**Background**

Sheet metal job shops want to cut full 3000 x 1500 mm sheets with a fibre laser, but have little floor space and load by hand. They need an open flatbed laser cutting machine with one cutting table. The laser source, chiller, extraction blower and control cabinet stand beside it and are supplied separately. The customer puts a light-tight, interlocked fence round the machine (laser class 4).

**Goals**

- Cutting field 3000 x 1500 mm, with 100 mm of height travel.
- 80 m/min along and across the sheet, 30 m/min in height, and 8 m/s² along and across.
- Cut position within 0.1 mm over the field.
- A cutting head of 2.5 kg, and 600 kg of sheet on the table.
- Sheets slide on by hand, no higher than 1050 mm above the floor.
- Scrap comes out without dismantling the table.
- An axis that overruns at full speed must stop without damage.

**Constraints**

- At most 5.0 m long, 2.8 m wide and 2.2 m high, wherever the axes stand. At most 3000 kg, without the separate units.
- Supply 380 V three-phase, at most 8 kW for the machine and its cabinet.
- The fibre has a QBH plug and an 8 mm jacket, and arrives in one piece. Its supplier asks for a bend radius of 200 mm wherever it flexes.
- Oxygen and nitrogen come in 10 mm tube, nitrogen at up to 20 bar; cooling water comes in 6 mm tube.
- Fume leaves through two DN 200 hoses, 1.1 m³/s together.
- Hot slag, spatter and metal dust are everywhere under and around the cut.
- 100 machines a year. The maker is a sheet metal, welding and machining shop. It has no mill that takes a whole bed, and makes no stamping or casting tools for this product.

# The design

**1. What has to move**

The sheet weighs up to 600 kg and the head 2.5 kg, so the head moves. A table that carries the sheet under a fixed bridge would need 3 m of table plus 3 m of travel, and the limit is 5 m. An arm held on one side would leave loading freer. But with the beam chosen below, a 58 kg carriage 1690 mm out bends it 0.7 mm, against 0.06 mm when both ends are carried. I choose a gantry that runs along the bed on both sides (Y), a carriage across it (X) and a short upright slide (Z).

With its rotors the gantry moves like about 350 kg and the carriage like about 100 kg (estimates). At 8 m/s² they need 2800 N and 800 N.

**2. Straight guides on a frame that nobody can mill**

The frame is welded from S235 tube: 200 x 200 x 8 top beams, 200 x 100 x 6 lower beams and twelve short posts. It is stress-relieved and stands on ten levelling feet. Such a frame isn't straight enough for rails, and it doesn't fit on a mill.

So each side gets four milled steel pads of about 1 m. They are aligned under straightedges to 0.05 mm and bedded in epoxy, nominally 4 mm thick and free to vary from 1 to 7 mm with the frame's bow. One raised land on each pad locates the rail on one side and the rack on the other, so the two stay parallel.

**3. Long axes: rack and pinion**

A 32 mm ball screw 3.3 m long whirls at about 700 rpm, even with both ends clamped. With a 40 mm lead it would have to turn at 2000 rpm. A rack has no such limit. A 30-tooth pinion rolls 200 mm a turn; behind a 5:1 reducer, 2000 rpm gives 80 m/min.

| Axis | Needed | Continuous | Peak |
|---|---|---|---|
| Y, two 1.5 kW motors | 2800 N | 2 x 1070 N | 2 x 3200 N |
| X, one 1 kW motor | 800 N | 715 N | 2140 N |

Acceleration comes in bursts, so the peak figures cover it. The reducer is rated at 150 N m and sees at most 3200 N x 31.8 mm = 102 N m. Each drive sits on a slotted plate, and a jack screw pushes it into mesh. Size 25 rails carry both axes, with four blocks each.

**4. The gantry beam**

A welded steel box would need pads added, then stress relief. An extrusion in 6063-T6 brings pads, crossed webs and a lip that shields the rails in one section, and at 2 m long it can be milled. Its 7 mm skins lie 135 mm apart, so I = 2 x 2100 x 67.5² = 19 x 10⁶ mm⁴. The carriage bends it 570 x 1860³ / (48 x 70 000 x 19 x 10⁶) = 0.06 mm, which the height sensor follows.

The beam stands on milled 6061 legs 50.8 mm thick. Its underside is 123 mm above the slats, so sheets pass below it.

**5. The upright axis**

Travel is short, so a 16 x 10 ball screw suits: 3000 rpm gives 30 m/min. The 400 W motor gives 715 N continuously. Slide and head weigh about 60 N but would fall without power, so the motor has a brake: 1.3 N m x 2π / 10 mm = 817 N, before friction. X and Y don't fall and have none.

The nozzle reaches 6 mm below new slats, to allow for worn slats and sagging sheet.

**6. A table that is burnt away**

Fifty 3 mm slats stand loose in slotted combs, and everything close to the cut that the laser hits lifts out. The outer combs lie just outside the field. The inner ones rise to slat height with ramps, so that a sheet's leading edge can't dive between slats. An inner comb carries about 1100 N of a 600 kg sheet over 1510 mm. That makes 208 N m on a solid section of 6.35 x 80 mm, or 31 MPa.

Slats are 925 mm above the floor. Nineteen ball transfers on the front ledge stand 1 mm higher.

**7. Scrap and fume**

Hoppers lead scrap into four trays on castors. The trays are 209 mm high and roll out under covers that end at 214 mm, two to each end. Fume enters two side ducts through 32 holes of 50 mm: 1.1 m³/s / 0.063 m² = 17.5 m/s. There are no zone dampers, so the pull is spread over the whole field: 1.1 / 4.5 = 0.24 m/s.

**8. Overrun**

Limit switches trip first, to cut the drive. Then, 5 mm past the travel, hydraulic absorbers of 210 J take over. The gantry brings 155 J a side, about 176 J with the carriage at that end, and the carriage 90 J. Z has polyurethane buffers.

**9. Fibre, cables and hoses**

Everything enters at one rear plate, with unions for 10 mm gas and 6 mm water tube. Its three sockets differ in size, so no plug fits a wrong one; the fibre passes a split grommet uncut. Three drag chains follow the axes, with the fibre in the outermost lane: radius 201 mm in Y, 115 mm in X and 127 mm in Z. A 200 mm loop in X would stand 170 mm taller behind the beam. The smaller loops miss the 200 mm and can't stay.

Two sealed junction boxes gather the switches, the solenoids and the beam's temperature sensor, so that only one trunk cable runs to each.

**10. Making, at 100 a year**

- Frame: sawn tube and laser-cut plate, welded; painted except where pads and earth need bare metal.
- Covers, hoppers, trays: laser-cut and folded sheet, 1.9 mm for most. Covers and trays are powder coated, hoppers painted with the frame; the front ledge is brushed stainless steel.
- Slats, combs, bearer roofs: laser-cut S235, left bare, since they burn away.
- Rail pads, stops, strikers: milled S235.
- Gantry legs, carriage, Z unit: milled 6061, anodised. Mating pieces are set true first, then drilled through and pinned.
- Beam: own extrusion with stock on its seats, milled.
- Bought: rails, racks, reducers, servos, ball screw, bearings, absorbers, chains, bellows, head, valves, oil pump, castors, levelling feet.

**11. Assembly and service**

1. Weld and relieve the frame, level it, bed the pads.
2. Fit Y rails, racks, stops, trench guards, combs, slats and the Y chain.
3. Bolt beam and legs together upside down on the bench; square and pin them.
4. Lower the gantry on to its blocks; fit X rails and racks, then the Y drives.
5. Build carriage and Z unit on the bench, lower them on, and fit the X drive, head and valves.
6. Fit boxes and the X and Z chains; lay cables and hoses.
7. Fit bellows, housings, skirts, front, rear and ledges; roll in the trays.

A pump oils the X and Y blocks and the racks. The Z blocks and ball nut are greased by hand, through a hole in the front chain post for the nut.

**12. Check against the brief**

| Target | Verdict |
|---|---|
| Field 3000 x 1500, height 100 mm | met, by travels of 3000, 1500 and 100 mm |
| 80, 80 and 30 m/min | met by motor speed and ratio |
| 8 m/s² | met on peak force; duty to be tested |
| 0.1 mm | to be tested; growth in X, 0.17 mm at 10 K, is corrected by a sensor on the beam, but for 0.03 mm for each K between the two; the reducers' 5 arcmin add 0.05 mm on reversal, which the control must correct along with tooth play and rack error |
| 600 kg sheet | met at rest on the slats, 31 MPa in the combs against 235 MPa; sliding such a load over the front ledge is to be tested; **missed** for pushing it over the slats by hand |
| 2.5 kg head | met: 60 N with its slide, against 715 N |
| Loading height 1050 mm | met, 926 mm at the balls |
| Scrap removal | met on a level floor with trays not heaped: they pass 5 mm under the covers |
| Overrun | **missed** in Y if the drive still pushes; energy met with the drive cut; switching time to be tested; X met even under power, 90 J + 2140 N x 25 mm = 144 J; the energy Z's buffers can take has to be worked out |
| 5.0 x 2.8 x 2.2 m | met: 4.47 x 2.54 x 1.95 m, over exhaust spigots, stop button and raised Z chain |
| 3000 kg | 2650 kg estimated; to be weighed |
| 8 kW | motors total 4.4 kW; whole supply to be tested; the 220 V servo drives need a transformer in the 380 V cabinet, or a supply with a neutral: 380 V / √3 = 220 V |
| Nitrogen at 20 bar | to be pressure tested |
| Extraction 1.1 m³/s | to be tested |
| Slag, spatter and dust | X and Y rails and racks lie under flame-resistant bellows, in Y behind steel guards too; the Z rails stand between steel side guards, open below; sealing to be tested |
| Moving fibre at 200 mm | **missed** in X (115 mm) and Z (127 mm); in Y 201 mm, but only while the fibre keeps to its outer lane: to be tested |

Weak spots:

- The fibre's life in the two small chains is not assured, so X and Z need the Y chain's bend, and all three chains a shelf that holds the fibre outermost; the larger bend lifts the Z loop to 1.95 + 0.07 = 2.02 m, and room above the valves has to be worked out.
- If a Y motor keeps pushing at its peak, the absorber gets 176 J + 3200 N x 25 mm = 256 J, over its 210 J. It relies on the limit switch, which trips only about 3 mm before the absorber is met, 2 ms at full speed. Y needs absorbers for well over 256 J in the same stroke, since the masses are estimates. Thicker ones don't fit under the gantry's ends as drawn, so the stops must be laid out anew for their size and force.
- Beam and bed grow differently: 11 x 10⁻⁶ x 1880 mm x 10 K = 0.2 mm, which legs and blocks must take up; the load on the blocks has to be worked out. The X rack grows with the beam: 11 x 10⁻⁶ x 1500 mm x 10 K = 0.17 mm against a steel sheet, so the control corrects X by a temperature sensor on the beam's rear wall. Where the beam is 1 K warmer than its sensor, 23 x 10⁻⁶ x 1500 mm x 1 K = 0.03 mm is left.
- Even at a friction of 0.2, a 600 kg sheet drags on the slats with 0.2 x 5900 N = 1200 N, too much by hand. The table needs rows of balls that rise between the slats.
- Without dampers, capture over thick slag may be weak. Escaping fume is breathed in, so the hoppers need dampers that open only the half being cut: 1.1 / 2.25 = 0.49 m/s. The blower must then be checked against twice the speed in the holes.

The model below doesn't have four of these changes yet. Larger bends and shelves in the chains, larger absorbers, dampers and rising balls must be in it before it is released.

design.py (build123d, millimetres) builds the pieces and their assembly, and ends with product, the parts list, where each made piece names the folder of its shop programs. Its other words: bodies: what moves as one, the first standing still; joins: how the copies of a body hold; joints: a tree, each at 0 in the pose drawn; stops: copies that meet at the end of a range; loops: pins that close a linkage; couples: gears, screws, belts and cables; cables: drawn only; order: each copy with the way it comes from, and how far; show: about six seconds of the product at work; along: threaded on before the wire is fixed; slings: cloth or cord fast to two bodies; carries: the load of its use; yearly: how many are made in a year; spec: the ratings, loads, sizes and flows of such a product; drives: what moves each axis; tools: tool points with their payload; unit: two parts of one bought reducer or screw; tolerances: datums, sizes and fits that matter, by piece. Part 1 of 6:

FILE: design.py
"""Open single-table fiber laser cutter, 3000 x 1500. x runs along the bed towards the loading end, y across it."""

import math

from build123d import *


# ---------------------------------------------------------------- sizes

# Stock sheet and its inside bend radius
SKIN, PLATE, HEAVY, LEG_PLATE = 1.9, 3.04, 6.35, 7.94
BEND_RADIUS = {SKIN: 3, PLATE: 4, HEAVY: 8}
RELIEFS = {0: (1.5, 0.5), 1: (0.5, 1.5)}  # at the ends of the two flanges that meet in a crease

# Threads (M12 and M24 are the fine threads of switches, unions and shock absorbers), ISO 273 clearance holes and counterbores
PITCH = {3: 0.5, 4: 0.7, 5: 0.8, 6: 1, 8: 1.25, 10: 1.5, 12: 1, 20: 2.5, 24: 1.5}
CLEAR = {3: 3.2, 4: 4.5, 5: 5.5, 6: 6.6, 8: 9, 10: 11, 12: 13, 20: 21}
COUNTERBORE = {4: (8.5, 7), 5: (9, 7), 6: (11, 7), 8: (14, 9)}
COUNTERSINK, LEAD_IN = (5, 9), 0.3  # hole and rim for an ISO 10642 M4 head
DOWEL, DOWEL_HOLE, PIN = (6, 30), 11, 8  # ISO 2338 dowels in reamed holes; ISO 8752 spring pins in drilled ones

# Holes for self-clinching nuts, and the wide holes by which covers are lined up
CLINCH, WIDE = {4: 5.4, 5: 6.4, 6: 8.7}, {4: 5.4, 5: 6.4, 6: 7.5}

# Travel, and where the axes stand
Y_TRAVEL, X_TRAVEL, Z_TRAVEL, FOCUS_TRAVEL = 3000, 1500, 100, 6
GANTRY_X, CARRIAGE_Y, Z_DOWN = -765, 290, 13
OVERTRAVEL = 5

# Outside of the bed
HALF, TOP, HEM = 1250, 890, 214
BED_LENGTH = 4160
BED_X = -BED_LENGTH / 2
FRONT = [(0, TOP - HEM), (138, 213), (82, 0)]  # top edge, crease and bottom edge, above the hem
SILL_HEIGHT, SKIRT_RETURN = 81, 65
SKIRT_TOP_FLANGE, SKIRT_FOOT_FLANGE, SEAM_FLANGE = 45, 60, 30
FASCIA_FLANGE, LAP_FLANGE, SILL_FLANGE = 35, 28, 40
PANEL_WIDTH, PANEL_HEIGHT, PANEL_RIM, PANEL_RISE, PANEL_DOWN, PANEL_GAP = 1400, 350, 25, 20, 255, 22
PANEL_PROUD = PANEL_GAP + PANEL_RISE
PANEL_SCREWS = [(x, y) for x in (-125, 125) for y in (-630, 0, 630)]
LEDGE_DEPTH, LEDGE_HALF = 212, 1245
BALL_PITCH, BALL_ROWS = 262, ((-50, 10), (-150, 9))
BALLS = [(x, (k - (count - 1) / 2) * BALL_PITCH) for x, count in BALL_ROWS for k in range(count)]
REAR_DECK_DEPTH, REAR_LEDGE = 885, 125
LEDGE_BEARER_X, LEDGE_BEARER_LENGTH, BALL_NUT_ROOM = -135, 1540, 20

# Feet
FOOT_HEIGHT, FOOT_WIDTH, LONG_FOOT, SHORT_FOOT = 75, 510, 1350, 400
FOOT_FRONT, FOOT_REAR, FOOT_OUTSIDE, FOOT_EDGE = 77, -4140, 1225, 20
FOOT_Y = FOOT_OUTSIDE - FOOT_WIDTH / 2
LONG_FEET_X = (FOOT_FRONT - LONG_FOOT / 2, FOOT_REAR + LONG_FOOT / 2)
LONG_FOOT_SCREWS, SHORT_FOOT_SCREWS, FOOT_END_SCREW = (-590, 0, 590), (-105, 105), 150
PAD_Y, PAD_SPREAD, PAD_D = 1010, 540, 110
BOSS_D, BOSS_HEIGHT, FOOT_THREAD = 50, 45, 20

# Welded frame; tubes are width, height, wall
FRAME_LENGTH, FRAME_Y = 4040, 980
TOP_BEAM, LOWER_BEAM, POST = (200, 200, 8), (200, 100, 6), (150, 150, 6)
UPPER_CROSS, LOWER_CROSS, TABLE_RAIL, DUCT = (100, 150, 6), (100, 100, 5), (80, 140, 5), (180, 180, 3)
FRAME_TOP, TABLE_HALF = 670, 875
POST_HEIGHT = FRAME_TOP - TOP_BEAM[1] - LOWER_BEAM[1] - HEM
POST_PITCH, POST_COUNT = 760, 6
CROSS_LENGTH = 2 * FRAME_Y - TOP_BEAM[0]
CROSS_X = (-160, -1740, -3320, -4000)
BEARER_TOP = TOP - TABLE_RAIL[1]
TABLE_RAIL_LENGTH, TABLE_RAIL_Y = 3940, TABLE_HALF - TABLE_RAIL[0] / 2
VENT = 7

# Extraction and scrap
DUCT_LENGTH, DUCT_X, DUCT_Y = 3970, -2115, 785
DUCT_Z = HEM + LOWER_CROSS[1] + DUCT[1] / 2
INLET_D, INLET_PITCH, INLET_COUNT = 50, 170, 8
SPIGOT_D, SPIGOT_WALL, SPIGOT_LENGTH = 200, 2, 200  # takes a DN 200 hose; the two pass 1.1 m3/s to a 3 kW blower
OUTLET_PLATE, OUTLET_WINDOW = (208, 208, 50), (170, 170, 58)
HOPPER_Z, HOPPER_LENGTH = HEM, CROSS_X[0] - CROSS_X[1] - UPPER_CROSS[0]
HOPPERS_X = [(a + b) / 2 for a, b in zip(CROSS_X[:2], CROSS_X[1:])]
SCRAP_LENGTH, SCRAP_WIDTH, SCRAP_HEIGHT, SCRAP_Y, CASTOR_HEIGHT = 1520, 440, 140, 458, 69
CASTORS = [(x, y) for x in (-600, 600) for y in (-190, 190)]
HAND_HOLE, HAND_HOLE_IN, PULL, PULL_LAP = (110, 30), 35, (1050, 150, 25), 200
GUIDE_PLAY, GUIDE_LENGTH, GUIDE_HEIGHT, GUIDE_FLARE = 4, 1630, 50, (100, 28)
GUIDES_Y = [SCRAP_Y + way * (SCRAP_WIDTH / 2 + GUIDE_PLAY) for way in (-1, 1)]
TRAY_STOP, TRAY_STOP_LENGTH = (CROSS_X[0] - CROSS_X[1] - SCRAP_LENGTH, 40, 3), 300
MOUTH, THROAT, HOPPER_HEIGHT, DUCT_SIDE = 350, 30, 526, DUCT_Y - DUCT[0] / 2
HOPPER_OUTER = [(SCRAP_Y + MOUTH / 2, 0), (SCRAP_Y + MOUTH / 2, THROAT), (DUCT_SIDE, 110), (DUCT_SIDE, 296), (790, HOPPER_HEIGHT)]
HOPPER_INNER = [(1, HOPPER_HEIGHT), (1, HOPPER_HEIGHT - 40), (SCRAP_Y - MOUTH / 2, THROAT), (SCRAP_Y - MOUTH / 2, 0)]

# Slat table; its teeth lie 1 under the loading balls
SLAT_TOP, SLAT_LENGTH, SLAT_HEIGHT, SLAT_PITCH, SLAT_COUNT = 925, 1560, 80, 60, 50
TOOTH_PITCH, TOOTH_DEPTH, TOOTH_LAND = 30, 24, 3
COMB_Z, COMB_HEIGHT, COMB_SLOT, COMB_Y, SKID_Y, SKID_DIP, SKID_LAND = 765, 120, 3.8, 760, 8.5 * TOOTH_PITCH, 8, 8
COMB_BAY, COMB_PLAY, TONGUE = LEDGE_BEARER_X - TABLE_RAIL[0] / 2 - CROSS_X[1], 1, (50, 45)
COMB_HOLDER, HOLDER_SLOT, HOLDERS_X = (1580, 50), 7, (35, COMB_BAY - 20)
ROOF_LENGTH, ROOF_HALF = 496, 60
LEDGE_LIP = 30
GUARD_LENGTH, GUARD_HEIGHT, GUARD_SCREWS, GUARD_SEAM = 1820, 216, (-780, -260, 260, 780), 2
SHORT_GUARD, SHORT_GUARD_X, SHORT_GUARD_SCREWS = 260, -2165, (-90, 90)
GUARDS_X = [SHORT_GUARD_X + way * ((SHORT_GUARD + GUARD_LENGTH) / 2 + GUARD_SEAM) for way in (-1, 1)]
WORK_SHEETS, WORK_THICKNESS = ((1100, 560, -790, -395), (410, 590, -380, 235)), 1.5

# Cover fixings
END_POST_X, END_POST_Y, END_POST_WIDTH, END_POST_SCREWS, END_POST_FOOT_SCREW = 100, 970, 146, (-55, 55), 24
LEDGE_SCREW, SKIRT_SCREW, DECK_SCREW = 20, (110, 25), 840
SEAM_SCREWS, SEAM_IN = (110, 340, 570), 18
STAY = [(-23, 0), (0, 0), (0, -54), (20, -54), (20, 590), (-8, 590)]  # from the foot's outer top edge
FOOT_RIB = [(0, -10), (0, -60), (-170, -20), (-170, 0), (-10, 0)]  # from the foot's inner corner
LAP_SCREWS, LAP_IN = (-1100, -550, 0, 550, 1100), 17

# Profile rails: width, height, waist, hole, counterbore and its depth
RAIL = {25: (23, 22, 16.6, 7, 11, 9), 15: (15, 15, 11, 4.5, 7.5, 5.3)}
# Their blocks: top, gap below, width, length, steel length, hole pitch, thread and its depth
BLOCK = {25: (40, 5.5, 48, 84, 58, 35, 6, 8), 15: (28, 4.3, 34, 61.4, 39.4, 26, 4, 5)}
RAIL_PITCH, Y_RAIL, X_RAIL, Z_RAIL = 60, 3900, 1860, 310
SHOULDER, OIL_PORT = 4, 35.5  # height of the edges that rails and racks are pushed against; oil inlet, from a block's middle

# Helical rack and pinion, module 2, DIN 867 profile
MODULE, TEETH, RACK_PITCH, BACKLASH = 2, 30, 20 / 3, 0.2
HELIX = math.acos(math.pi * MODULE / RACK_PITCH)
PRESSURE = math.atan(math.tan(math.radians(20)) / math.cos(HELIX))
PINION_R, PINION_WIDTH = TEETH * RACK_PITCH / (2 * math.pi), 26
RACK, RACK_LENGTH, SHORT_RACK = 24, 1000, 250
RACK_SCREW_PITCH, RACK_HOLE_IN = 125, 8
RACK_GAP = 0.4  # between two racks, which are set to pitch with a gauge rack
Y_RUN = 3 * RACK_LENGTH + SHORT_RACK
RACK_TO_PINION = RACK - MODULE + PINION_R

# Drive unit: 130 servo (pilot 110, bolt circle 145, shaft 22) on a 115 planetary reducer
RATIO, SHAFT, KEY = 5, 22, 6
MOTOR_FLANGE, MOTOR_PILOT, MOTOR_CIRCLE, MOTOR_FOOT = 130, 110, 145, 12
X_MOTOR, Y_MOTOR, ENCODER_CAP, SOCKET_DOWN, SOCKET_SPREAD, SOCKET_OUT = 127, 145, 35, 30, 20, 15
REDUCER_D, REDUCER_ROUND, REDUCER_HEIGHT, REDUCER_PILOT, REDUCER_CIRCLE = 115, 64, 131, 80, 100
MOTOR_PLATE, DRIVE_HOLE = (180, 150, 15), 90
MOTOR_PLATE_SCREWS = [(x, y) for x in (-77, 77) for y in (-45, 45)]
JACK_BLOCK, JACK_Y, JACK_SCREW, BLOCK_SCREWS = (44, 16, 15), 93, 35, (-14, 14)
FELT_TEETH, FELT_WIDTH, OILER_JOURNAL = 18, 20, 12
FELT_R, FELT_Z = FELT_TEETH * RACK_PITCH / (2 * math.pi), (RACK - FELT_WIDTH) / 2 - BLOCK[25][0]
OILER_X, OILER_Y = 15 * RACK_PITCH, FELT_R - PINION_R  # the felt wheel rolls on the rack's pitch line
PINION_GUARD, PINION_GUARD_SCREWS = (40, -26, 44, 52), [(-52, 25), (52, 25)]  # half width, front, back, depth
Z_SWITCH_REACH, SWITCH_TAIL = 26, 30  # all switches pass 2 from their targets
PLUG_LENGTH = 40
HUB_SCREW, COUPLING_SCREWS = (16, 4, 105), [(10.5, 3, z) for z in (5, 29.5)]  # across the slits of the clamping hubs

# End stops
# At 80 m/min the gantry with its rotors has 155 J a side and the carriage 90 J. A 210 J absorber takes that in its stroke with 7.8 or 4.5 kN.
ABSORBER_THREAD, ABSORBER_BODY, ABSORBER_OUT, ABSORBER_BUTTON, STROKE = 24, 100, 4, 8, 25
STOP_BLOCK, STOP_SCREWS, STOP_PINS = (50, 62, 34), [(-12, y) for y in (-22, 22)], [(12, y) for y in (-22, 22)]
STOP_REACH = OVERTRAVEL + ABSORBER_BUTTON + STROKE + ABSORBER_OUT + STOP_BLOCK[0] / 2  # from a striker at the end of travel
STRIKER, STRIKER_SCREWS = (60, 30, 32), (-19, 19)
LIMIT, HOME = (40, -9), (60, 9)  # switches, from the striker's face

# Central oiling
DISTRIBUTOR, DISTRIBUTOR_PITCH, DISTRIBUTOR_PORT, FITTING_HEIGHT = (16, 20), 14, 34, 16.7
Y_OUTLETS, Y_DISTRIBUTOR, X_OUTLETS, X_DISTRIBUTOR = 3, (150, 150), 5, (-270, 118)
PUMP_OUTLETS = [(59, y, 128) for y in (-20, 0, 20)]

# Y axis, measured outward from the rail
Y_RAIL_Y, Y_LANE, Y_RACK_BACK = 940, 58, 76
RAIL_PAD, RAIL_PAD_Y, RAIL_PAD_STOCK, RACK_SEAT, RACK_SEAT_CORNER = (120, 14), 35, 20, Y_RUN + 90, 10
RAIL_PAD_ENDS, RAIL_PAD_GAP, BEDDING = (-1960, -990, 30, 990, 1960), 1, 4
BEDDING_SCREW_PITCH, BEDDING_SCREW_COUNT, BEDDING_SCREW_Y = 245, 16, 44
Y_SEAT = FRAME_TOP + BEDDING + RAIL_PAD[1]
TABLE = 20  # thickness of seat sole, seat cap and carriage deck
DRIVE_FACE = BLOCK[25][0] + TABLE + MOTOR_PLATE[2]
SOLE_Z, SOLE_HALF, SOLE_IN, SOLE_OUT = Y_SEAT + BLOCK[25][0], 235, -55, 245
Y_BLOCKS, Y_STRIKER = (-185, 185), 150
Y_STOP = Y_TRAVEL / 2 + Y_STRIKER + STOP_REACH
LEG_HALF, LEG_THICK, LEG_Y = 148, 50.8, -10  # it passes 28 from the trench guard, clear of a finger
LEG_SCREWS, LEG_PINS = [(x, LEG_Y + y) for x in (-120, -40, 40, 120) for y in (-15, 15)], [(x, LEG_Y) for x in (-80, 80)]
CAP_IN, CAP_OUT = -90, 60
CAP_SCREWS = [(x, y) for x in (-95, 95) for y in (-70, 47)]
CAP_PINS = [(x, -70) for x in (-125, 125)]
HANGER_SCREW, HANGER_WIDTH = 215, 90

# Beam
BEAM_Z, BEAM_HALF, BEAM_DEPTH, BEAM_FACE, BEAM_SEAT = 1048, 1000, 300, 182, 144
BEAM_WALL, BEAM_WEB, BEAM_PAD, BEAM_RELIEF, SHOULDER_WIDTH, STOP_PAD = 7, 5, 16, 2, 8, 35
X_SEAT = BEAM_Z + BEAM_SEAT
X_RAILS, X_RACK_BACK, X_BLOCKS, X_STRIKER = (-95, 95), -134, (-85, 85), STRIKER[0] / 2
BEAM_PADS = [  # for the rack, the master rail, the stops and the second rail: from, to, height
    (-BEAM_DEPTH / 2, X_RACK_BACK, BEAM_SEAT),
    (X_RAILS[0] - 20, X_RAILS[0] + RAIL[25][0] / 2, BEAM_SEAT),
    (-STOP_PAD, STOP_PAD, BEAM_SEAT + SHOULDER),
    (X_RAILS[1] - 20, X_RAILS[1] + 20, BEAM_SEAT),
]
X_STOP = X_TRAVEL / 2 + X_STRIKER + STOP_REACH
BEAM_END_SCREWS = [(x, z) for x in (-120, 120) for z in (8, 135)]
LEG_HEIGHT = BEAM_Z - SOLE_Z - 2 * TABLE
KNEE, KNEE_SCREWS = [(-105, 0), (-35, -91), (35, -91), (35, 0)], [(LEG_Y, -40), (LEG_Y, -75)]

# End housings and cable box, from the beam's middle and the housing's lower edge
HOUSING_Z, HOUSING_HEIGHT, HOUSING_WIDTH, HOUSING_REAR = 955, 322, 335, -165
NOSE = [(166, HOUSING_HEIGHT - SKIN), (223, 108), (158, 0)]
NOSE_IN, NOSE_BORDER = 30, 17
NOSE_STUDS = [(down, y) for down in (40, 180) for y in (-100, 100)]
HOOD_SCREWS = [(x, y) for x in (-110, 110) for y in (50, 170)]
CABLE_WAY, CABLE_WAY_IN = (130, 80), 165
BOX_REAR, BOX_RISER, BOX_FLOOR, BOX_STEP, BOX_TOP = -456, -292, -8, 88, 145
BOX_CORNER, BOX_RETURN, BOX_LIP = 15, 36, (-7, -15)
TRAY_REAR, TRAY_HEIGHT, TRAY_SCREW_Z, TRAY_SCREW_PITCH = -435, 56, 30, 340
PUMP, PUMP_SCREWS = (-378, 600), (-68, 68)

# Carriage, from the beam's middle
DECK_Z, CARRIAGE_HALF, DECK_REAR = X_SEAT + BLOCK[25][0], 132, -430
DECK_TOP = DECK_Z + TABLE
BACK_X, BACK_THICK, BACK_Z, BACK_HEIGHT = 162, 25, 1011, 337
BACK_FACE, BACK_TOP = BACK_X + BACK_THICK, BACK_Z + BACK_HEIGHT
DECK_BOLTS, DECK_PINS = (-95, -30, 30, 95), (-118, 118)
GUSSET, GUSSET_THICK = [(0, 0), (0, BACK_TOP - DECK_TOP), (-102, 36), (-102, 0)], 15
GUSSET_Y = CARRIAGE_HALF - GUSSET_THICK / 2 - 1
GUSSET_FOOT_SCREWS, GUSSET_FACE_SCREWS = (-85, -30), (32, 62)
TOP_PLATE_FRONT, TOP_PLATE_THICK, NOTCH_X, NOTCH_HALF = 400, 22, 274, 62
SOLENOIDS, SOLENOID_SCREW, SOLENOID_PORT = [(-48, -55), (-48, 55)], 42, 25
REGULATOR, REGULATOR_SCREW = (47, -45), 52
CHECK_VALVE, CHECK_VALVE_SCREW = (47, 70), 34
VALVE_FOOT, VALVE_PORT_Z = 4, 50
HOSE_BEND, HOSE_RISER_Y = 50, -74  # the 10 x 8 gas tubes rise beside the X reducer

# Z unit
RIB, Z_RAIL_Y, Z_RAIL_MID = (50, 30), 60, 1170
RIB_SCREWS, RIB_DOWELS, RIB_SHOULDER = (1035, 1135, 1205, 1315), (1060, 1290), 3
SCREW_X, SCREW_D, LEAD = 225, 16, 10
SCREW_LOW, SCREW_HIGH = 1148, BACK_TOP + 4
TOP_BEARING, LOW_BEARING = (12, 28, 8), (10, 26, 8)  # 7001 and 6000, ISO 15
TOP_SHOULDER, LOW_SHOULDER, LOW_SEAT = 23, 22, LOW_BEARING[2] + 1  # the low bearing floats, so that the screw can grow
BEARING_BLOCK, BEARING_BLOCK_SCREWS, BEARING_BLOCK_DOWELS = (60, 84, 20), (-20, 20), (-34, 34)
SLIDE_X = BACK_FACE + RIB[0] + BLOCK[15][0]
SLIDE, SLIDE_Z = (15, 160, 220), 1005 + Z_DOWN
SLIDE_FACE, Z_BLOCKS = SLIDE_X + SLIDE[0], (SLIDE_Z + 50, SLIDE_Z + 180)
NUT_TOP, NUT_HOUSING, NUT_D, NUT_CIRCLE, NUT_SCREWS = SLIDE_Z + 213, (65, 84, 40), 28, 38, (-30, 30)
NUT_BORE, BUFFER, Z_BUFFER_Y = NUT_D + 0.5, 25, 33  # the nut finds its place on the screw before it is tightened
NUT_NIPPLE, NIPPLE_LEAN, GUN_HOLE = (0, -30, 5), math.radians(20), 20
TOP_PLATE_SCREWS = [(x, way * y) for x, y in ((BACK_X + BACK_THICK / 2, 100), (BACK_FACE + 28, Z_RAIL_Y)) for way in (-1, 1)]
TOP_PLATE_PINS = [(BACK_X + BACK_THICK / 2, y) for y in (-75, 75)]
STOOL, STOOL_ROOM, STOOL_FLOOR, STOOL_REGISTER = (64, 64, 60), 38, 10, 4
STOOL_GAP = 0.8  # over the top plate, so that the spigot bears on the bearings at any tolerance
STOOL_SPIGOT, STOOL_SPIGOT_D = 2 + STOOL_GAP, TOP_BEARING[1] - 0.04
STOOL_Z = BACK_TOP + TOP_PLATE_THICK
Z_FLANGE, Z_PILOT, Z_CIRCLE, Z_SHAFT, Z_MOTOR, Z_MOTOR_FOOT = 60, 50, 70, 14, 115, 8  # 60 servo frame
Z_SOCKETS = (62, 98)
Z_GUARD_Y, Z_GUARD_DEPTH, Z_GUARD_HEIGHT, Z_GUARD_SCREWS, Z_GUARD_IN = 108, 133, 330, (-134, 0, 134), 19
Z_GUARD_MID = BACK_Z + BACK_HEIGHT / 2
Z_SWITCHES = [(85, z) for z in (42, 120, 148)]
PREAMP, PREAMP_AT, PREAMP_SCREWS = (82, 117, 25), (80, 4), [(-32, -48), (32, 48)]

# Junction board and its sealed box
BOARD, BOARD_HOLES, STANDOFF = (120, 60, 1.6), [(x, y) for x in (-55, 0, 55) for y in (-25, 25)], 6
BOARD_CORNER, BOARD_SWITCH_PLUGS = 2, [(x, 18) for x in (-42, -28, -14, 14, 28, 42)]
BOARD_TRUNK_PLUG, BOARD_VALVE_PLUGS = (-28, -18), [(18, -18), (38, -18)]
BOARD_ON_DECK, BOARD_ON_BEAM = -385, 110
JUNCTION_BOX, BOX_WALL, BOX_EAR, BOX_SCREWS = (160, 80, 52), 3, 4, (-88, 88)
LID_SCREWS = [(x, y) for x in (-73, 73) for y in (-33, 33)]
ENTRY, ENTRY_Z, ENTRY_ROWS = (96, 24), 35, (28, 40)  # each lead comes in through the membrane in line with its plug

# Cutting head, from the nozzle's tip; QBH fibre socket, lenses 30 across
NOZZLE_Z, OPTICAL_AXIS, HEAD_LENGTH = 932, 60, 345
HEAD_HALF, HEAD_LOW, HEAD_HIGH, APERTURE = 32, 51, 250, 26
HEAD_SCREWS = [(y, 120.5 + z) for y in (-37.5, 37.5) for z in (0, 25, 50)]
DRAWER_Z, DIAL_Z, LENS_Z, COLLIMATOR_Z, TOP_WINDOW_Z, TUBE_TOP = 106, 158, 125, 215, 238, 317  # at mid dial the focus lies in the nozzle's tip
FIBRE_PLUG = 80
WINDOW = 5  # thickness of the protective windows; the lower one bears the cutting gas

# Drag chains and bellows
CHAIN_HEIGHT, CHAIN_WIDTH, CHAIN_WALL, CHAIN_CAP, SHOE = 50, 96, 1.5, 20, 6.5
SHOE_BACK, SHOE_HALF = CHAIN_HEIGHT / 2 + SHOE, CHAIN_WIDTH / 2 + SHOE
SHOE_BACK_SCREWS, SHOE_SIDE_SCREWS = (-28, 28), (-18, 18)
Y_CHAIN, X_CHAIN, Z_CHAIN = (65, 26, 9, 3), (62.5, 8, 5, 12), (70, 5, 5, 4)  # pitch; links in the first run, the bend and the second run
Y_BEND, X_BEND, Z_BEND = (pitch / (2 * math.sin(math.pi / 2 / bend)) for pitch, _, bend, _ in (Y_CHAIN, X_CHAIN, Z_CHAIN))
TROUGH, TROUGH_X, TROUGH_Z = (3400, 120, 72), -2200, 222
Y_CHAIN_Y, Y_CHAIN_END = FRAME_Y + LOWER_BEAM[0] / 2 + TROUGH[1] / 2, -280
Y_CHAIN_Z = TROUGH_Z + SKIN + SHOE_BACK + Y_BEND
X_CHAIN_X, X_CHAIN_END, CHAIN_PLATE_SCREW = -239, -150, -108
X_CHAIN_Z = DECK_TOP + PLATE + SHOE_BACK - X_BEND
TRAY_Z = X_CHAIN_Z - X_BEND - SHOE_BACK - PLATE
Z_CHAIN_X, Z_CHAIN_Z = SLIDE_FACE + OPTICAL_AXIS - Z_BEND, 1770
Y_ANCHOR = GANTRY_X + Y_CHAIN_END + Y_CHAIN[0] * (Y_CHAIN[3] - Y_CHAIN[1])
X_ANCHOR = CARRIAGE_Y + X_CHAIN_END - X_CHAIN[0] * (X_CHAIN[3] - X_CHAIN[1])
REAR_POST, FRONT_POST = (78, 1270, 1541), (102, 1165, 1455)  # depth, bottom, top
POST_SCREWS = [(y, z) for y in (-38, 38) for z in (8, 64)]
PLEAT, CLOTH, TAB, TAB_LENGTH, FRAME_RISE = 20, 0.5, 1.5, 16, 16
Y_BELLOWS, X_BELLOWS = (176, 105), (310, 52)  # width, pleats
Y_BELLOWS_Y, BELLOWS_LEG = 38, SOLE_Z + TABLE - FRAME_TOP - 4
STIFFENER, STIFFENER_FOLDS, SLIDER = 1, 5, (44, 14)
X_BELLOWS_X, X_TAB_SCREWS, X_FRAME_SCREWS, FRAME_SCREW_Z = -7, (-135, 35), (-100, 100), 9

# The fibre: its least radius outside the chains, its lane in them, its loop in the tray, and its clips
FIBRE_D, FIBRE_BEND, FIBRE_LANE, FIBRE_LOOP = 8, 115, (35, -14), (-172, 340)
CLIP_HEIGHT, CLIP_SCREW, CLIP_LEGS, CLIP_POST = 6.3, 12.5, 1.8, 40
TRAY_CLIP, DECK_CLIP = (FIBRE_LOOP[0] - CLIP_SCREW, 210), (X_CHAIN_X - FIBRE_LANE[0] - CLIP_SCREW, -50)

# Cable ties: strap, and each bundle's width, height and places
STRAP, TROUGH_BUNDLE, TRAY_BUNDLE = (7.6, 1.6), (84, 54), (104, 45)
TROUGH_TIES, TRAY_TIES = [Pos(x, 0) for x in (-780, -215, 350)], [Pos(-365, y) * Rot(0, 0, 90) for y in (-800, -300)]

# Earth screws on the near top beam, the gantry beam, the back plate and the slide, on seats left bare
FRAME_EARTH, BEAM_EARTH, CARRIAGE_EARTH, SLIDE_EARTH = (1900, TOP_BEAM[0] / 2, 0), (-BEAM_DEPTH / 2, 90, 85), (-88, 1285), (-45, 1128)
LUG_PALM, LUG_TUBE, LUG_REACH, LOCK_WASHER = 1.7, 5.5, 18, (6.1, 11.8, 1.6)
BEAM_SENSOR = (-BEAM_DEPTH / 2, 260, 85)  # the control corrects X by the beam's temperature

# Connector plate, across and up from its middle
CONNECTOR_PLATE, CONNECTOR_Z = (166, 420), 450
CONNECTOR_PLATE_SCREWS = [(x, y) for x in (-73, 73) for y in (-200, 0, 200)]
SOCKETS = [(0, y) for y in (-80, -10, 60)]
SOCKET_PITCHES, SOCKET_ROWS = (103, 70, 83), (-16, 16)  # housings of size 16 B, 6 B and 10 B, EN 175301-801: no plug fits another's socket
SOCKET_SCREWS = [(x + way * pitch / 2, y + b) for (x, y), pitch in zip(SOCKETS, SOCKET_PITCHES) for way in (-1, 1) for b in SOCKET_ROWS]
UNIONS, GROMMET, GROMMET_HOLE = [(x, y) for y in (120, 160) for x in (-25, 25)], (0, -150), 40  # two for gas, two for water
STOP_BUTTON_Z, STOP_BUTTON_DEPTH, STOP_BUTTON_HOLE = 780, 47, 22.3  # IEC 60947-5-1 panel hole
FRONT_BUTTON_X = -150

UP, DOWN, AHEAD, BACK, FAR, NEAR = (0, 0, 1), (0, 0, -1), (1, 0, 0), (-1, 0, 0), (0, 1, 0), (0, -1, 0)
STANDING = (Align.CENTER, Align.CENTER, Align.MIN)
CUT = Mode.SUBTRACT
FACING_DOWN = Plane((0, 0, 0), AHEAD, DOWN)


# ---------------------------------------------------------------- patterns and features


def row(pitch, count):
    return [(k - (count - 1) / 2) * pitch for k in range(count)]


def square(side, x=0, y=0):
    return [(x + a, y + b) for a in row(side, 2) for b in row(side, 2)]


def bolt_circle(d, x=0, y=0):
    return square(d / math.sqrt(2), x, y)


def level(points, z):
    return [(x, y, z) for x, y in points]


def at_height(a, b, z):
    return a[0] + (b[0] - a[0]) * (z - a[1]) / (b[1] - a[1]), z


def shrunk(outline, amounts):
    """A polygon whose edges have each moved inward by their amount."""
    points = [Vector(*p) for p in outline]
    ways = [(b - a).normalized() for a, b in zip(points, points[1:] + points[:1])]
    hand = math.copysign(1, sum(a.cross(b).Z for a, b in zip(points, points[1:] + points[:1])))
    moved = [p + (ways[k] * amounts[k - 1] - ways[k - 1] * amounts[k]) * (hand / ways[k - 1].cross(ways[k]).Z) for k, p in enumerate(points)]
    return [(p.X, p.Y) for p in moved]


def set_back(profile, amount):
    """A creased front profile, moved back square to its faces, between the same heights."""
    return shrunk([*profile, (-HALF, profile[2][1]), (-HALF, profile[0][1])], [amount, amount, 0, 0, 0])[:3]


def leaning(profile, down):
    """The place on a profile's upper face so far down it: x runs down the face, z points out."""
    top, crease = (Vector(x, 0, z) for x, z in profile[:2])
    way = (crease - top).normalized()
    return Plane(top + way * down, way, way.cross(Vector(FAR))).location


def block(x, y, z, mode=Mode.ADD):
    with Locations((sum(x) / 2, sum(y) / 2, sum(z) / 2)):
        Box(x[1] - x[0], y[1] - y[0], z[1] - z[0], mode=mode)


def both(half):
    return -half, half


def disc(d, low, high, mode=Mode.ADD):
    with Locations((0, 0, low)):
        Cylinder(d / 2, high - low, align=STANDING, mode=mode)


def hexagon(flats, low, high, mode=Mode.ADD):
    with BuildSketch(Plane.XY.offset(low)) as section:
        RegularPolygon(flats / 2, 6, major_radius=False)
    extrude(section.sketch, high - low, mode=mode)


def prism(plane, outline, thickness):
    with BuildSketch(plane) as section:
        Polygon(*outline, align=None)
    extrude(section.sketch, thickness, dir=plane.z_dir)


def turned(*profile):
    with BuildSketch(Plane.XZ) as section:
        Polygon(*profile, align=None)
    revolve(section.sketch, Axis.Z)


def lead_in(d, z):
    """Chamfers the mouth of a bore that opens upward."""
    with Locations((0, 0, z - LEAD_IN)):
        Cone(d / 2, d / 2 + LEAD_IN, LEAD_IN, align=STANDING, mode=CUT)


def pegs(points, d, way, length, mode=Mode.ADD):
    with Locations(*[Plane(p, z_dir=way).location for p in points]):
        Cylinder(d / 2, length, align=STANDING, mode=mode)


def holes(points, d, way, depth):
    pegs(points, d, way, depth, CUT)


def blind_threads(points, size, way, depth):
    holes(points, size, way, depth)
    holes(points, round(size - PITCH[size] + 0.01, 1), way, depth + 3 * PITCH[size])


def drilled(points, d, way, depth):
    """Blind holes with the drill's point."""
    holes(points, d, way, depth)
    with Locations(*[Plane(p, z_dir=way).offset(depth).location for p in points]):
        Cone(d / 2 - 0.1, 0, 0.29 * d, align=STANDING, mode=CUT)


def counterbores(points, size, way, depth):
    holes(points, CLEAR[size], way, depth)
    holes(points, COUNTERBORE[size][0], way, COUNTERBORE[size][1])


def flange(*legs, short=(0, 0)):
    """Legs as (length, angle), measured to the sharp corners; short: how far it stops before the edge's two ends."""
    return legs, short


def sheet(t, plane, outline, flanges, radii=()):
    """A base face with edge flanges, given by the edge's number. The metal lies on the plane's upper side, and a positive angle folds that way. Flanges that meet are mitred.

    radii: the inside radii of a flange's bends after its first, where they are not the usual one."""

    def setback(angle, inside=BEND_RADIUS[t]):
        return (inside + t * (angle > 0)) * math.tan(math.radians(abs(angle)) / 2)

    count = len(outline)
    base = shrunk(outline, [setback(flanges[k][0][0][1]) if k in flanges else 0 for k in range(count)])
    prism(plane, base, t)
    corners = [plane.from_local_coords(p) for p in base]
    ways = [(corners[(k + 1) % count] - corners[k]).normalized() for k in range(count)]
    hand = math.copysign(1, sum(ways[k - 1].cross(ways[k]).dot(plane.z_dir) for k in range(count)))
    for k, (legs, short) in flanges.items():
        along, up = ways[k], plane.z_dir
        out = along.cross(up) * hand
        a, b = corners[k] + along * short[0], corners[(k + 1) % count] - along * short[1]
        mitres = []
        for other in ((k - 1) % count, (k + 1) % count):
            corner = math.radians(along.get_angle(ways[other]))
            mitres.append((0.97 * math.tan(corner / 2) if other in flanges and flanges[other][0] == legs else -1 / math.tan(corner)) * math.cos(math.radians(legs[0][1])))
        insides = [BEND_RADIUS[t], *radii] + [BEND_RADIUS[t]] * len(legs)
        for (length, angle), (_, following), inside, next_inside in zip(legs, [*legs[1:], (0, 0)], insides, insides[1:]):
            centre = up * (inside + t if angle > 0 else -inside)
            spin = Axis((0, 0, 0), out.cross(up) * math.copysign(1, angle))
            revolve(Face(Wire.make_polygon([a, b, b + up * t, a + up * t])), Axis(a + centre, spin.direction), abs(angle))
            step = centre - centre.rotate(spin, abs(angle))
            a, b, out, up = a + step, b + step, out.rotate(spin, abs(angle)), up.rotate(spin, abs(angle))
            flat = length - setback(angle, inside) - setback(following, next_inside)
            tips = a + (out - along * mitres[0]) * flat, b + (out + along * mitres[1]) * flat
            extrude(Face(Wire.make_polygon([a, b, tips[1], tips[0]])), t, dir=up)
            a, b = tips


def strip(t, plane, points, width, radii=()):
    """A strip folded along the points of its section, centred on the plane; the metal lies to their left."""
    runs = [plane.from_local_coords(b) - plane.from_local_coords(a) for a, b in zip(points, points[1:])]
    legs = [(b.length, math.degrees(math.atan2(a.cross(b).dot(plane.z_dir), a.dot(b)))) for a, b in zip(runs, runs[1:])]
    first = Plane(plane.from_local_coords(points[0]), runs[0], plane.z_dir.cross(runs[0]))
    sheet(t, first, oblong((0, runs[0].length), both(width / 2)), {1: flange(*legs)}, radii)


def oblong(x, y):
    return [(x[0], y[0]), (x[1], y[0]), (x[1], y[1]), (x[0], y[1])]


def bevel(back, inward):
    return math.hypot(back, inward), math.degrees(math.atan2(inward, back))


def tube(size, length):
    """EN 10219 hollow section along x."""
    width, height, wall = size
    with BuildSketch(Plane.YZ) as section:
        RectangleRounded(width, height, 2 * wall)
        RectangleRounded(width - 2 * wall, height - 2 * wall, wall, mode=CUT)
    extrude(section.sketch, length / 2, both=True)


def slab(x, y, thickness, corner=3):
    with BuildSketch() as outline:
        with Locations((sum(x) / 2, sum(y) / 2)):
            RectangleRounded(x[1] - x[0], y[1] - y[0], corner)
    extrude(outline.sketch, thickness)


def rail_screws(length):
    return row(RAIL_PITCH, length // RAIL_PITCH)


def rack_screws(length):
    return [length / 2 + x for x in row(RACK_SCREW_PITCH, length // RACK_SCREW_PITCH)]


def rack_pins(length):
    """One dowel in the middle of each rack takes its thrust. Its seat is drilled and reamed through the rack once that is set."""
    return [(start + min(start + RACK_LENGTH, length)) / 2 for start in range(0, length, RACK_LENGTH)]


def switch_spots(striker):
    """Limit and home switch at each end, along and across the lane of the stops."""
    return [(way * (striker + along), across) for along, across in (LIMIT, HOME) for way in (-1, 1)]


def at_stops(stop, points):
    """The same holes of both stop blocks, along and across their lane."""
    return [(way * (stop + x), y) for way in (-1, 1) for x, y in points]


def distributor_screws(outlets):
    return both(DISTRIBUTOR_PITCH * (outlets + 2) / 2)


def tie_slots(places, bundle, t):
    with Locations(*places):
        with GridLocations(0, bundle[0] + STRAP[1], 1, 2):
            Box(10, 4, t, align=STANDING, mode=CUT)


def drive_seat(place):
    """The pinion's way through a sole or deck, and the threads for motor plate, jack block, guard and oiler."""
    jack = [(x, JACK_Y) for x in BLOCK_SCREWS]
    for d, points in ((DRIVE_HOLE, [(0, 0)]), (8, MOTOR_PLATE_SCREWS), (6, jack), (5, PINION_GUARD_SCREWS), (10, [(OILER_X, OILER_Y)])):
        holes([(place * Pos(*p)).position for p in points], d, UP, TABLE)


# ---------------------------------------------------------------- bed frame


BEDDING_SCREWS = [(x, BEDDING_SCREW_Y) for x in row(BEDDING_SCREW_PITCH, BEDDING_SCREW_COUNT)]


def make_top_beam():
    with BuildPart() as beam:
        tube(TOP_BEAM, FRAME_LENGTH)
        ends = both(BED_LENGTH / 2 - END_POST_X + END_POST_FOOT_SCREW)
        holes([(x, END_POST_Y - FRAME_Y + y, TOP_BEAM[1] / 2) for x in ends for y in END_POST_SCREWS], 8, DOWN, TOP_BEAM[2])
        holes([(x, Y_RAIL_Y - FRAME_Y + y, TOP_BEAM[1] / 2) for x, y in BEDDING_SCREWS], 8, DOWN, TOP_BEAM[2])
        holes([FRAME_EARTH], 6, NEAR, TOP_BEAM[2])
    return beam.part


def plain_tube(size, length):
    with BuildPart() as member:
        tube(size, length)
    return member.part


def make_lower_beam():
    return plain_tube(LOWER_BEAM, FRAME_LENGTH)


def make_frame_post():
    return plain_tube(POST, POST_HEIGHT)


def make_upper_cross_member():
    return plain_tube(UPPER_CROSS, CROSS_LENGTH)


def make_lower_cross_member():
    return plain_tube(LOWER_CROSS, CROSS_LENGTH)


def tube_cap(size, hole):
    width, height, wall = size
    with BuildPart() as cap:
        slab(both((width - wall) / 2), both((height - wall) / 2), PLATE, 1.5 * wall)
        if hole:
            Hole(hole / 2)
    return cap.part


def make_top_beam_cap():
    return tube_cap(TOP_BEAM, VENT)


def make_lower_beam_cap():
    return tube_cap(LOWER_BEAM, VENT)


PAD_RACK_PINS = [(x - Y_RUN / 2, Y_RACK_BACK + RACK_HOLE_IN, 0) for x in rack_pins(Y_RUN)]
PAD_STOP_PINS = [(x, Y_LANE + y, 0) for x, y in at_stops(Y_STOP, STOP_PINS)]


def make_rail_pad(k):
    # Rail and rack lie against the two sides of one land. The eight lengths are clamped under two straightedges, set parallel and in one plane within 0.05,
    # and bedded cold on the stress-relieved frame, in place of gantry milling
    (width, seat), (start, end) = RAIL_PAD, RAIL_PAD_ENDS[k : k + 2]
    inner, outer, height = RAIL_PAD_Y - width / 2, RAIL_PAD_Y + width / 2, seat + SHOULDER
    rail, rack = [(x, 0, 0) for x in rail_screws(Y_RAIL)], [(x - Y_RUN / 2, Y_RACK_BACK + RACK_HOLE_IN, 0) for x in rack_screws(Y_RUN)]
    stop = [(x, Y_LANE + y, 0) for x, y in at_stops(Y_STOP, STOP_SCREWS)]

    def own(points):
        return [point for point in points if start < point[0] < end]

    with BuildPart() as pad:
        block((start + RAIL_PAD_GAP / 2, end - RAIL_PAD_GAP / 2), (inner, outer), (0, height))
        block((start, end), (inner, RAIL[25][0] / 2), (seat, height), CUT)
        with BuildSketch(Plane.XY.offset(seat)):
            with Locations((0, Y_RACK_BACK + width / 2)):
                RectangleRounded(RACK_SEAT, width, RACK_SEAT_CORNER)
        extrude(amount=SHOULDER, mode=CUT)
        counterbores(own(level(BEDDING_SCREWS, height)), 8, DOWN, height)
        for d, points in ((6, rail + rack), (DOWEL[0], PAD_RACK_PINS), (8, stop), (PIN, PAD_STOP_PINS)):
            if own(points):
                holes(own(points), d, UP, height)
    return pad.part


def make_pad_bedding():  # from 1 to 7 thick, as the frame's bow and twist ask
    with BuildPart() as layer:
        block((RAIL_PAD_ENDS[0], RAIL_PAD_ENDS[-1]), [RAIL_PAD_Y + y for y in both(RAIL_PAD[0] / 2)], (0, BEDDING))
        holes(level(BEDDING_SCREWS, 0), CLEAR[8], UP, BEDDING)
    return layer.part


def foot(length, side_screws, end_screws):
    with BuildPart() as box:
        sheet(HEAVY, FACING_DOWN, oblong(both(length / 2), both(FOOT_WIDTH / 2)), {k: flange((FOOT_HEIGHT, 90)) for k in range(4)})
        with BuildSketch(Plane.XY.offset(-FOOT_HEIGHT)):  # ears close the corners, but for the seam
            with GridLocations(length - HEAVY, 0, 2, 1):
                Rectangle(HEAVY, FOOT_WIDTH)
            with GridLocations(0, FOOT_WIDTH - HEAVY, 1, 2):
                Rectangle(length - 2 * HEAVY - 1, HEAVY)
        extrude(amount=FOOT_HEIGHT - BEND_RADIUS[HEAVY] - HEAVY - 1)
        side = [(x, FOOT_WIDTH / 2 - FOOT_EDGE, 0) for x in side_screws]
        holes(side + [(x, y, 0) for x in both(length / 2 - FOOT_EDGE) for y in end_screws], WIDE[6], DOWN, HEAVY)
    return box.part


def make_long_foot():
    return foot(LONG_FOOT, LONG_FOOT_SCREWS, [FOOT_END_SCREW])


def make_short_foot():
    return foot(SHORT_FOOT, SHORT_FOOT_SCREWS, [])


def make_foot_boss():
    with BuildPart() as boss:
        disc(BOSS_D, 0, BOSS_HEIGHT)
        chamfer(boss.edges().sort_by(Axis.Z)[-1], 1)
        disc(FOOT_THREAD, 0, BOSS_HEIGHT, CUT)
    return boss.part


def make_skirt_stay():  # holds the skirts' seam upright
    with BuildPart() as stay:
        prism(Plane.YZ.offset(-LEG_PLATE / 2), STAY, LEG_PLATE)
        holes([(-LEG_PLATE / 2, HALF - SEAM_IN - FOOT_OUTSIDE, z) for z in SEAM_SCREWS], 5, AHEAD, LEG_PLATE)
    return stay.part


def make_foot_rib():  # leads a stay's moment under the lower beam
    with BuildPart() as rib:
        prism(Plane.YZ.offset(-LEG_PLATE / 2), FOOT_RIB, LEG_PLATE)
    return rib.part


# ---------------------------------------------------------------- extraction and table


def make_duct():
    with BuildPart() as duct:
        tube(DUCT, DUCT_LENGTH)
        holes([(middle - DUCT_X + x, -DUCT[0] / 2, 0) for middle in HOPPERS_X for x in row(INLET_PITCH, INLET_COUNT)], INLET_D, FAR, DUCT[2])
    return duct.part


def make_duct_cap():
    return tube_cap(DUCT, 0)


def make_duct_outlet():  # the duct is swept out through it
    with BuildPart() as outlet:
        with BuildSketch():
            RectangleRounded(*OUTLET_PLATE)
            RectangleRounded(*OUTLET_WINDOW, mode=CUT)
        extrude(amount=PLATE)
    return outlet.part


def make_exhaust_spigot():
    with BuildPart() as spigot:
        disc(SPIGOT_D, 0, SPIGOT_LENGTH)
        disc(SPIGOT_D - 2 * SPIGOT_WALL, 0, SPIGOT_LENGTH, CUT)
    return spigot.part


def make_hopper_outer_wall():  # both walls' feet lie on the tray guides and shut out the air from the floor
    with BuildPart() as wall:
        strip(SKIN, Plane.YZ, [(GUIDES_Y[1] + PLATE, SKIN), (HOPPER_OUTER[0][0], SKIN), *HOPPER_OUTER[1:]], HOPPER_LENGTH - 2 * SKIN)
        holes([(x, HOPPER_OUTER[1][0], DUCT_Z - HOPPER_Z) for x in row(INLET_PITCH, INLET_COUNT)], INLET_D + 6, NEAR, SKIN)
    return wall.part


def make_hopper_inner_wall():
    with BuildPart() as wall:
        strip(SKIN, Plane.YZ, [*HOPPER_INNER[:-1], (HOPPER_INNER[-1][0], SKIN), (GUIDES_Y[0] - PLATE, SKIN)], HOPPER_LENGTH - 2 * SKIN)
    return wall.part


def make_hopper_end():
    with BuildPart() as end:
        prism(Plane.YZ.offset(-SKIN / 2), HOPPER_OUTER + HOPPER_INNER, SKIN)
    return end.part


def make_scrap_tray():
    with BuildPart() as tray:
        sheet(SKIN, Plane.XY, oblong(both(SCRAP_LENGTH / 2), both(SCRAP_WIDTH / 2)), {k: flange((SCRAP_HEIGHT, 90)) for k in range(4)})
        holes(level(CASTORS, 0), CLEAR[8], UP, SKIN)
        with BuildSketch(Plane.YZ):
            with Locations((0, SCRAP_HEIGHT - HAND_HOLE_IN)):
                SlotOverall(*HAND_HOLE)
        extrude(amount=SCRAP_LENGTH, mode=CUT)
    return tray.part


def make_tray_pull():  # brings a rear tray's grip out to the rear cover
    length, width, height = PULL
    with BuildPart() as pull:
        sheet(SKIN, FACING_DOWN, oblong((0, length), both(width / 2)), {k: flange((height, 90)) for k in (0, 2)})
        with BuildSketch():
            with Locations((length - HAND_HOLE_IN, 0)):
                SlotOverall(*HAND_HOLE, rotation=90)
        extrude(amount=-SKIN, mode=CUT)
    return pull.part


def make_tray_guide():
    with BuildPart() as guide:
        strip(PLATE, Plane.XY, [(1, 0), (GUIDE_LENGTH, 0), (GUIDE_LENGTH + GUIDE_FLARE[0], GUIDE_FLARE[1])], GUIDE_HEIGHT)
    return guide.part


def make_tray_stop():
    return plain_tube(TRAY_STOP, TRAY_STOP_LENGTH)


def make_table_bearer():
    return plain_tube(LOWER_CROSS, 2 * TABLE_HALF)


def make_ledge_bearer():  # under the inner row of balls, and under the rear deck's edge
    _, height, wall = TABLE_RAIL
    with BuildPart() as bearer:
        tube(TABLE_RAIL, LEDGE_BEARER_LENGTH)
        holes([(y, LEDGE_BEARER_X - x, height / 2) for x, y in BALLS if x < LEDGE_BEARER_X and abs(y) < LEDGE_BEARER_LENGTH / 2], BALL_NUT_ROOM, DOWN, wall)
    return bearer.part


GUARD_SCREWS_X = [middle + x for middle in GUARDS_X for x in GUARD_SCREWS] + [SHORT_GUARD_X + x for x in SHORT_GUARD_SCREWS]


def make_table_rail():
    width, height, wall = TABLE_RAIL
    with BuildPart() as rail:
        tube(TABLE_RAIL, TABLE_RAIL_LENGTH)
        holes([(x - BED_X, width / 2, 0) for x in GUARD_SCREWS_X], 5, NEAR, wall)
        for z, way in zip(both(height / 2), (UP, DOWN)):
            holes([(BED_X + DECK_SCREW, 0, z)], 4, way, wall)
    return rail.part


def make_comb_holder():
    length, height = COMB_HOLDER
    with BuildPart() as holder:
        with BuildSketch(Plane.YZ):
            Rectangle(length, height, align=(Align.CENTER, Align.MIN))
            with Locations(*[(y, COMB_Z - BEARER_TOP) for y in both(COMB_Y) + both(SKID_Y)]):
                Rectangle(HOLDER_SLOT, height, align=(Align.CENTER, Align.MIN), mode=CUT)
        extrude(amount=HEAVY / 2, both=True)
    return holder.part


def comb(height, dip):
    """Half a row of slots for the slats. It lifts out of its holders when it is burnt; its tongue reaches under the ledge."""
    floor, side, end = SLAT_TOP - SLAT_HEIGHT - COMB_Z, COMB_SLOT / 2, COMB_BAY - COMB_PLAY
    slot = [(-side, height), (-side, floor), (side, floor), (side, height)]
    if dip:
        slot = [(-SKID_LAND, height), *slot, (SKID_LAND, height), (SLAT_PITCH / 2, height - dip)]
    slots = [(middle + x, z) for middle in row(SLAT_PITCH, SLAT_COUNT) if middle > 0 for x, z in slot]
    tongue = [(end - TONGUE[0], height - dip), (end - TONGUE[0], TONGUE[1]), (end, TONGUE[1]), (end, 0)]
    with BuildPart() as plate:
        prism(Plane.XZ.offset(-HEAVY / 2), [(COMB_PLAY / 2, 0), (COMB_PLAY / 2, height - dip), *slots, *tongue], HEAVY)
    return plate.part


def make_comb():  # outside the cutting field
    return comb(COMB_HEIGHT, 0)


def make_skid_comb():  # its ramps lift a sheet's leading edge over each slat
    return comb(SLAT_TOP - COMB_Z, SKID_DIP)


def make_bearer_roof():  # takes the beam in place of the middle bearer, sheds slag, and lifts out
    with BuildPart() as roof:
        strip(PLATE, Plane.XZ, [(-ROOF_HALF, -ROOF_HALF), (0, 0), (ROOF_HALF, -ROOF_HALF)], ROOF_LENGTH)
    return roof.part


def make_slat():
    root, side = SLAT_HEIGHT - TOOTH_DEPTH, (TOOTH_PITCH - TOOTH_LAND) / 2
    tooth = [(-side, root), (-TOOTH_LAND / 2, SLAT_HEIGHT), (TOOTH_LAND / 2, SLAT_HEIGHT), (side, root)]
    teeth = [(middle + y, z) for middle in row(TOOTH_PITCH, SLAT_LENGTH // TOOTH_PITCH) for y, z in tooth]
    with BuildPart() as slat:
        prism(Plane.YZ.offset(-PLATE / 2), [(teeth[0][0], 0), *teeth, (teeth[-1][0], 0)], PLATE)
    return slat.part


def trench_guard(length, screws):
    with BuildPart() as guard:
        block(both(length / 2), (0, SKIN), (-GUARD_HEIGHT, 0))
        holes([(x, 0, -TABLE_RAIL[1] / 2) for x in screws], WIDE[5], FAR, SKIN)
    return guard.part


def make_trench_guard():
    return trench_guard(GUARD_LENGTH, GUARD_SCREWS)


def make_short_trench_guard():
    return trench_guard(SHORT_GUARD, SHORT_GUARD_SCREWS)


def make_chain_trough():
    length, width, height = TROUGH
    with BuildPart() as trough:
        strip(SKIN, Plane.YZ, [(-width / 2, height), (-width / 2, 0), (width / 2, 0), (width / 2, height)], length / 2)
        holes([(Y_ANCHOR - TROUGH_X + length / 4, y, 0) for y in SHOE_BACK_SCREWS], CLEAR[5], UP, SKIN)
        tie_slots(TROUGH_TIES, TROUGH_BUNDLE, SKIN)
    return trough.part


# ---------------------------------------------------------------- bed covers

LAP = at_height(FRONT[1], FRONT[2], SILL_HEIGHT)
FOOT_SCREW_IN = HALF - FOOT_OUTSIDE + FOOT_EDGE
FRONT_SKIRT_SCREWS = [LONG_FEET_X[0] + x for x in LONG_FOOT_SCREWS] + [BED_X + SHORT_FOOT_SCREWS[1]]
REAR_SKIRT_SCREWS = [LONG_FEET_X[1] + x for x in LONG_FOOT_SCREWS[::2]] + [BED_X + SHORT_FOOT_SCREWS[0]]
SILL_SCREWS = both(FOOT_Y + FOOT_END_SCREW) + SHORT_FOOT_SCREWS
POST_TOP_SCREWS = [middle + y for middle in both(END_POST_Y) for y in END_POST_SCREWS]

def front_skirt():
    widths = (SKIRT_RETURN, SKIRT_RETURN, SKIRT_FOOT_FLANGE, SEAM_FLANGE, SKIRT_TOP_FLANGE)
    with BuildPart() as skirt:
        sheet(SKIN, Plane.XZ, [*FRONT, (BED_X, 0), (BED_X, TOP - HEM)], {k: flange((width, 90), short=RELIEFS.get(k, (0, 0))) for k, width in enumerate(widths)})
        holes([(x, -FOOT_SCREW_IN, 0) for x in FRONT_SKIRT_SCREWS], CLINCH[6], UP, SKIN)
        holes([(BED_X, -SEAM_IN, z) for z in SEAM_SCREWS], WIDE[5], AHEAD, SKIN)
        holes([(-SKIRT_SCREW[0], -SKIRT_SCREW[1], TOP - HEM)], CLINCH[4], DOWN, SKIN)
    return skirt.part


def mirrored(piece):
    with BuildPart() as other:
        mirror(piece, Plane.XZ)
    return other.part


def make_near_front_skirt():
    return mirrored(front_skirt())


def make_far_front_skirt():
    with BuildPart() as skirt:
        add(front_skirt())
        holes([(FRONT_BUTTON_X, 0, STOP_BUTTON_Z - HEM)], STOP_BUTTON_HOLE, NEAR, SKIN)
    return skirt.part


def make_rear_skirt():
    half = BED_LENGTH / 4
    widths = (SKIRT_FOOT_FLANGE, SEAM_FLANGE, SKIRT_TOP_FLANGE, SEAM_FLANGE)
    with BuildPart() as skirt:
        sheet(SKIN, Plane.XZ, oblong(both(half), (0, TOP - HEM)), {k: flange((width, 90), short=(0, 0) if k else (20, 20)) for k, width in enumerate(widths)})
        holes([(x, -FOOT_SCREW_IN, 0) for screw in REAR_SKIRT_SCREWS[:2] for x in both(screw + 3 * half)], CLINCH[6], UP, SKIN)
        holes([(x, -SEAM_IN, z) for x in (-half, half - SKIN) for z in SEAM_SCREWS], CLINCH[5], AHEAD, SKIN)
        holes([(x, -SKIRT_SCREW[1], TOP - HEM) for x in both(half - SKIRT_SCREW[0])], CLINCH[4], DOWN, SKIN)
    return skirt.part


def make_fascia():
    face = leaning(FRONT, PANEL_DOWN)
    with BuildPart() as fascia:
        strip(SKIN, Plane.XZ, [(LAP[0] - LAP_FLANGE, LAP[1]), LAP, FRONT[1], FRONT[0], (-FASCIA_FLANGE, FRONT[0][1])], 2 * (HALF - SKIRT_RETURN))
        holes([(face * Pos(*p)).position for p in PANEL_SCREWS], WIDE[5], -Plane(face).z_dir, SKIN)
        holes([(LAP[0] - LAP_IN, y, LAP[1]) for y in LAP_SCREWS], WIDE[5], UP, SKIN)
        holes([(-LEDGE_SCREW, y, FRONT[0][1]) for y in POST_TOP_SCREWS], WIDE[6], DOWN, SKIN)
    return fascia.part
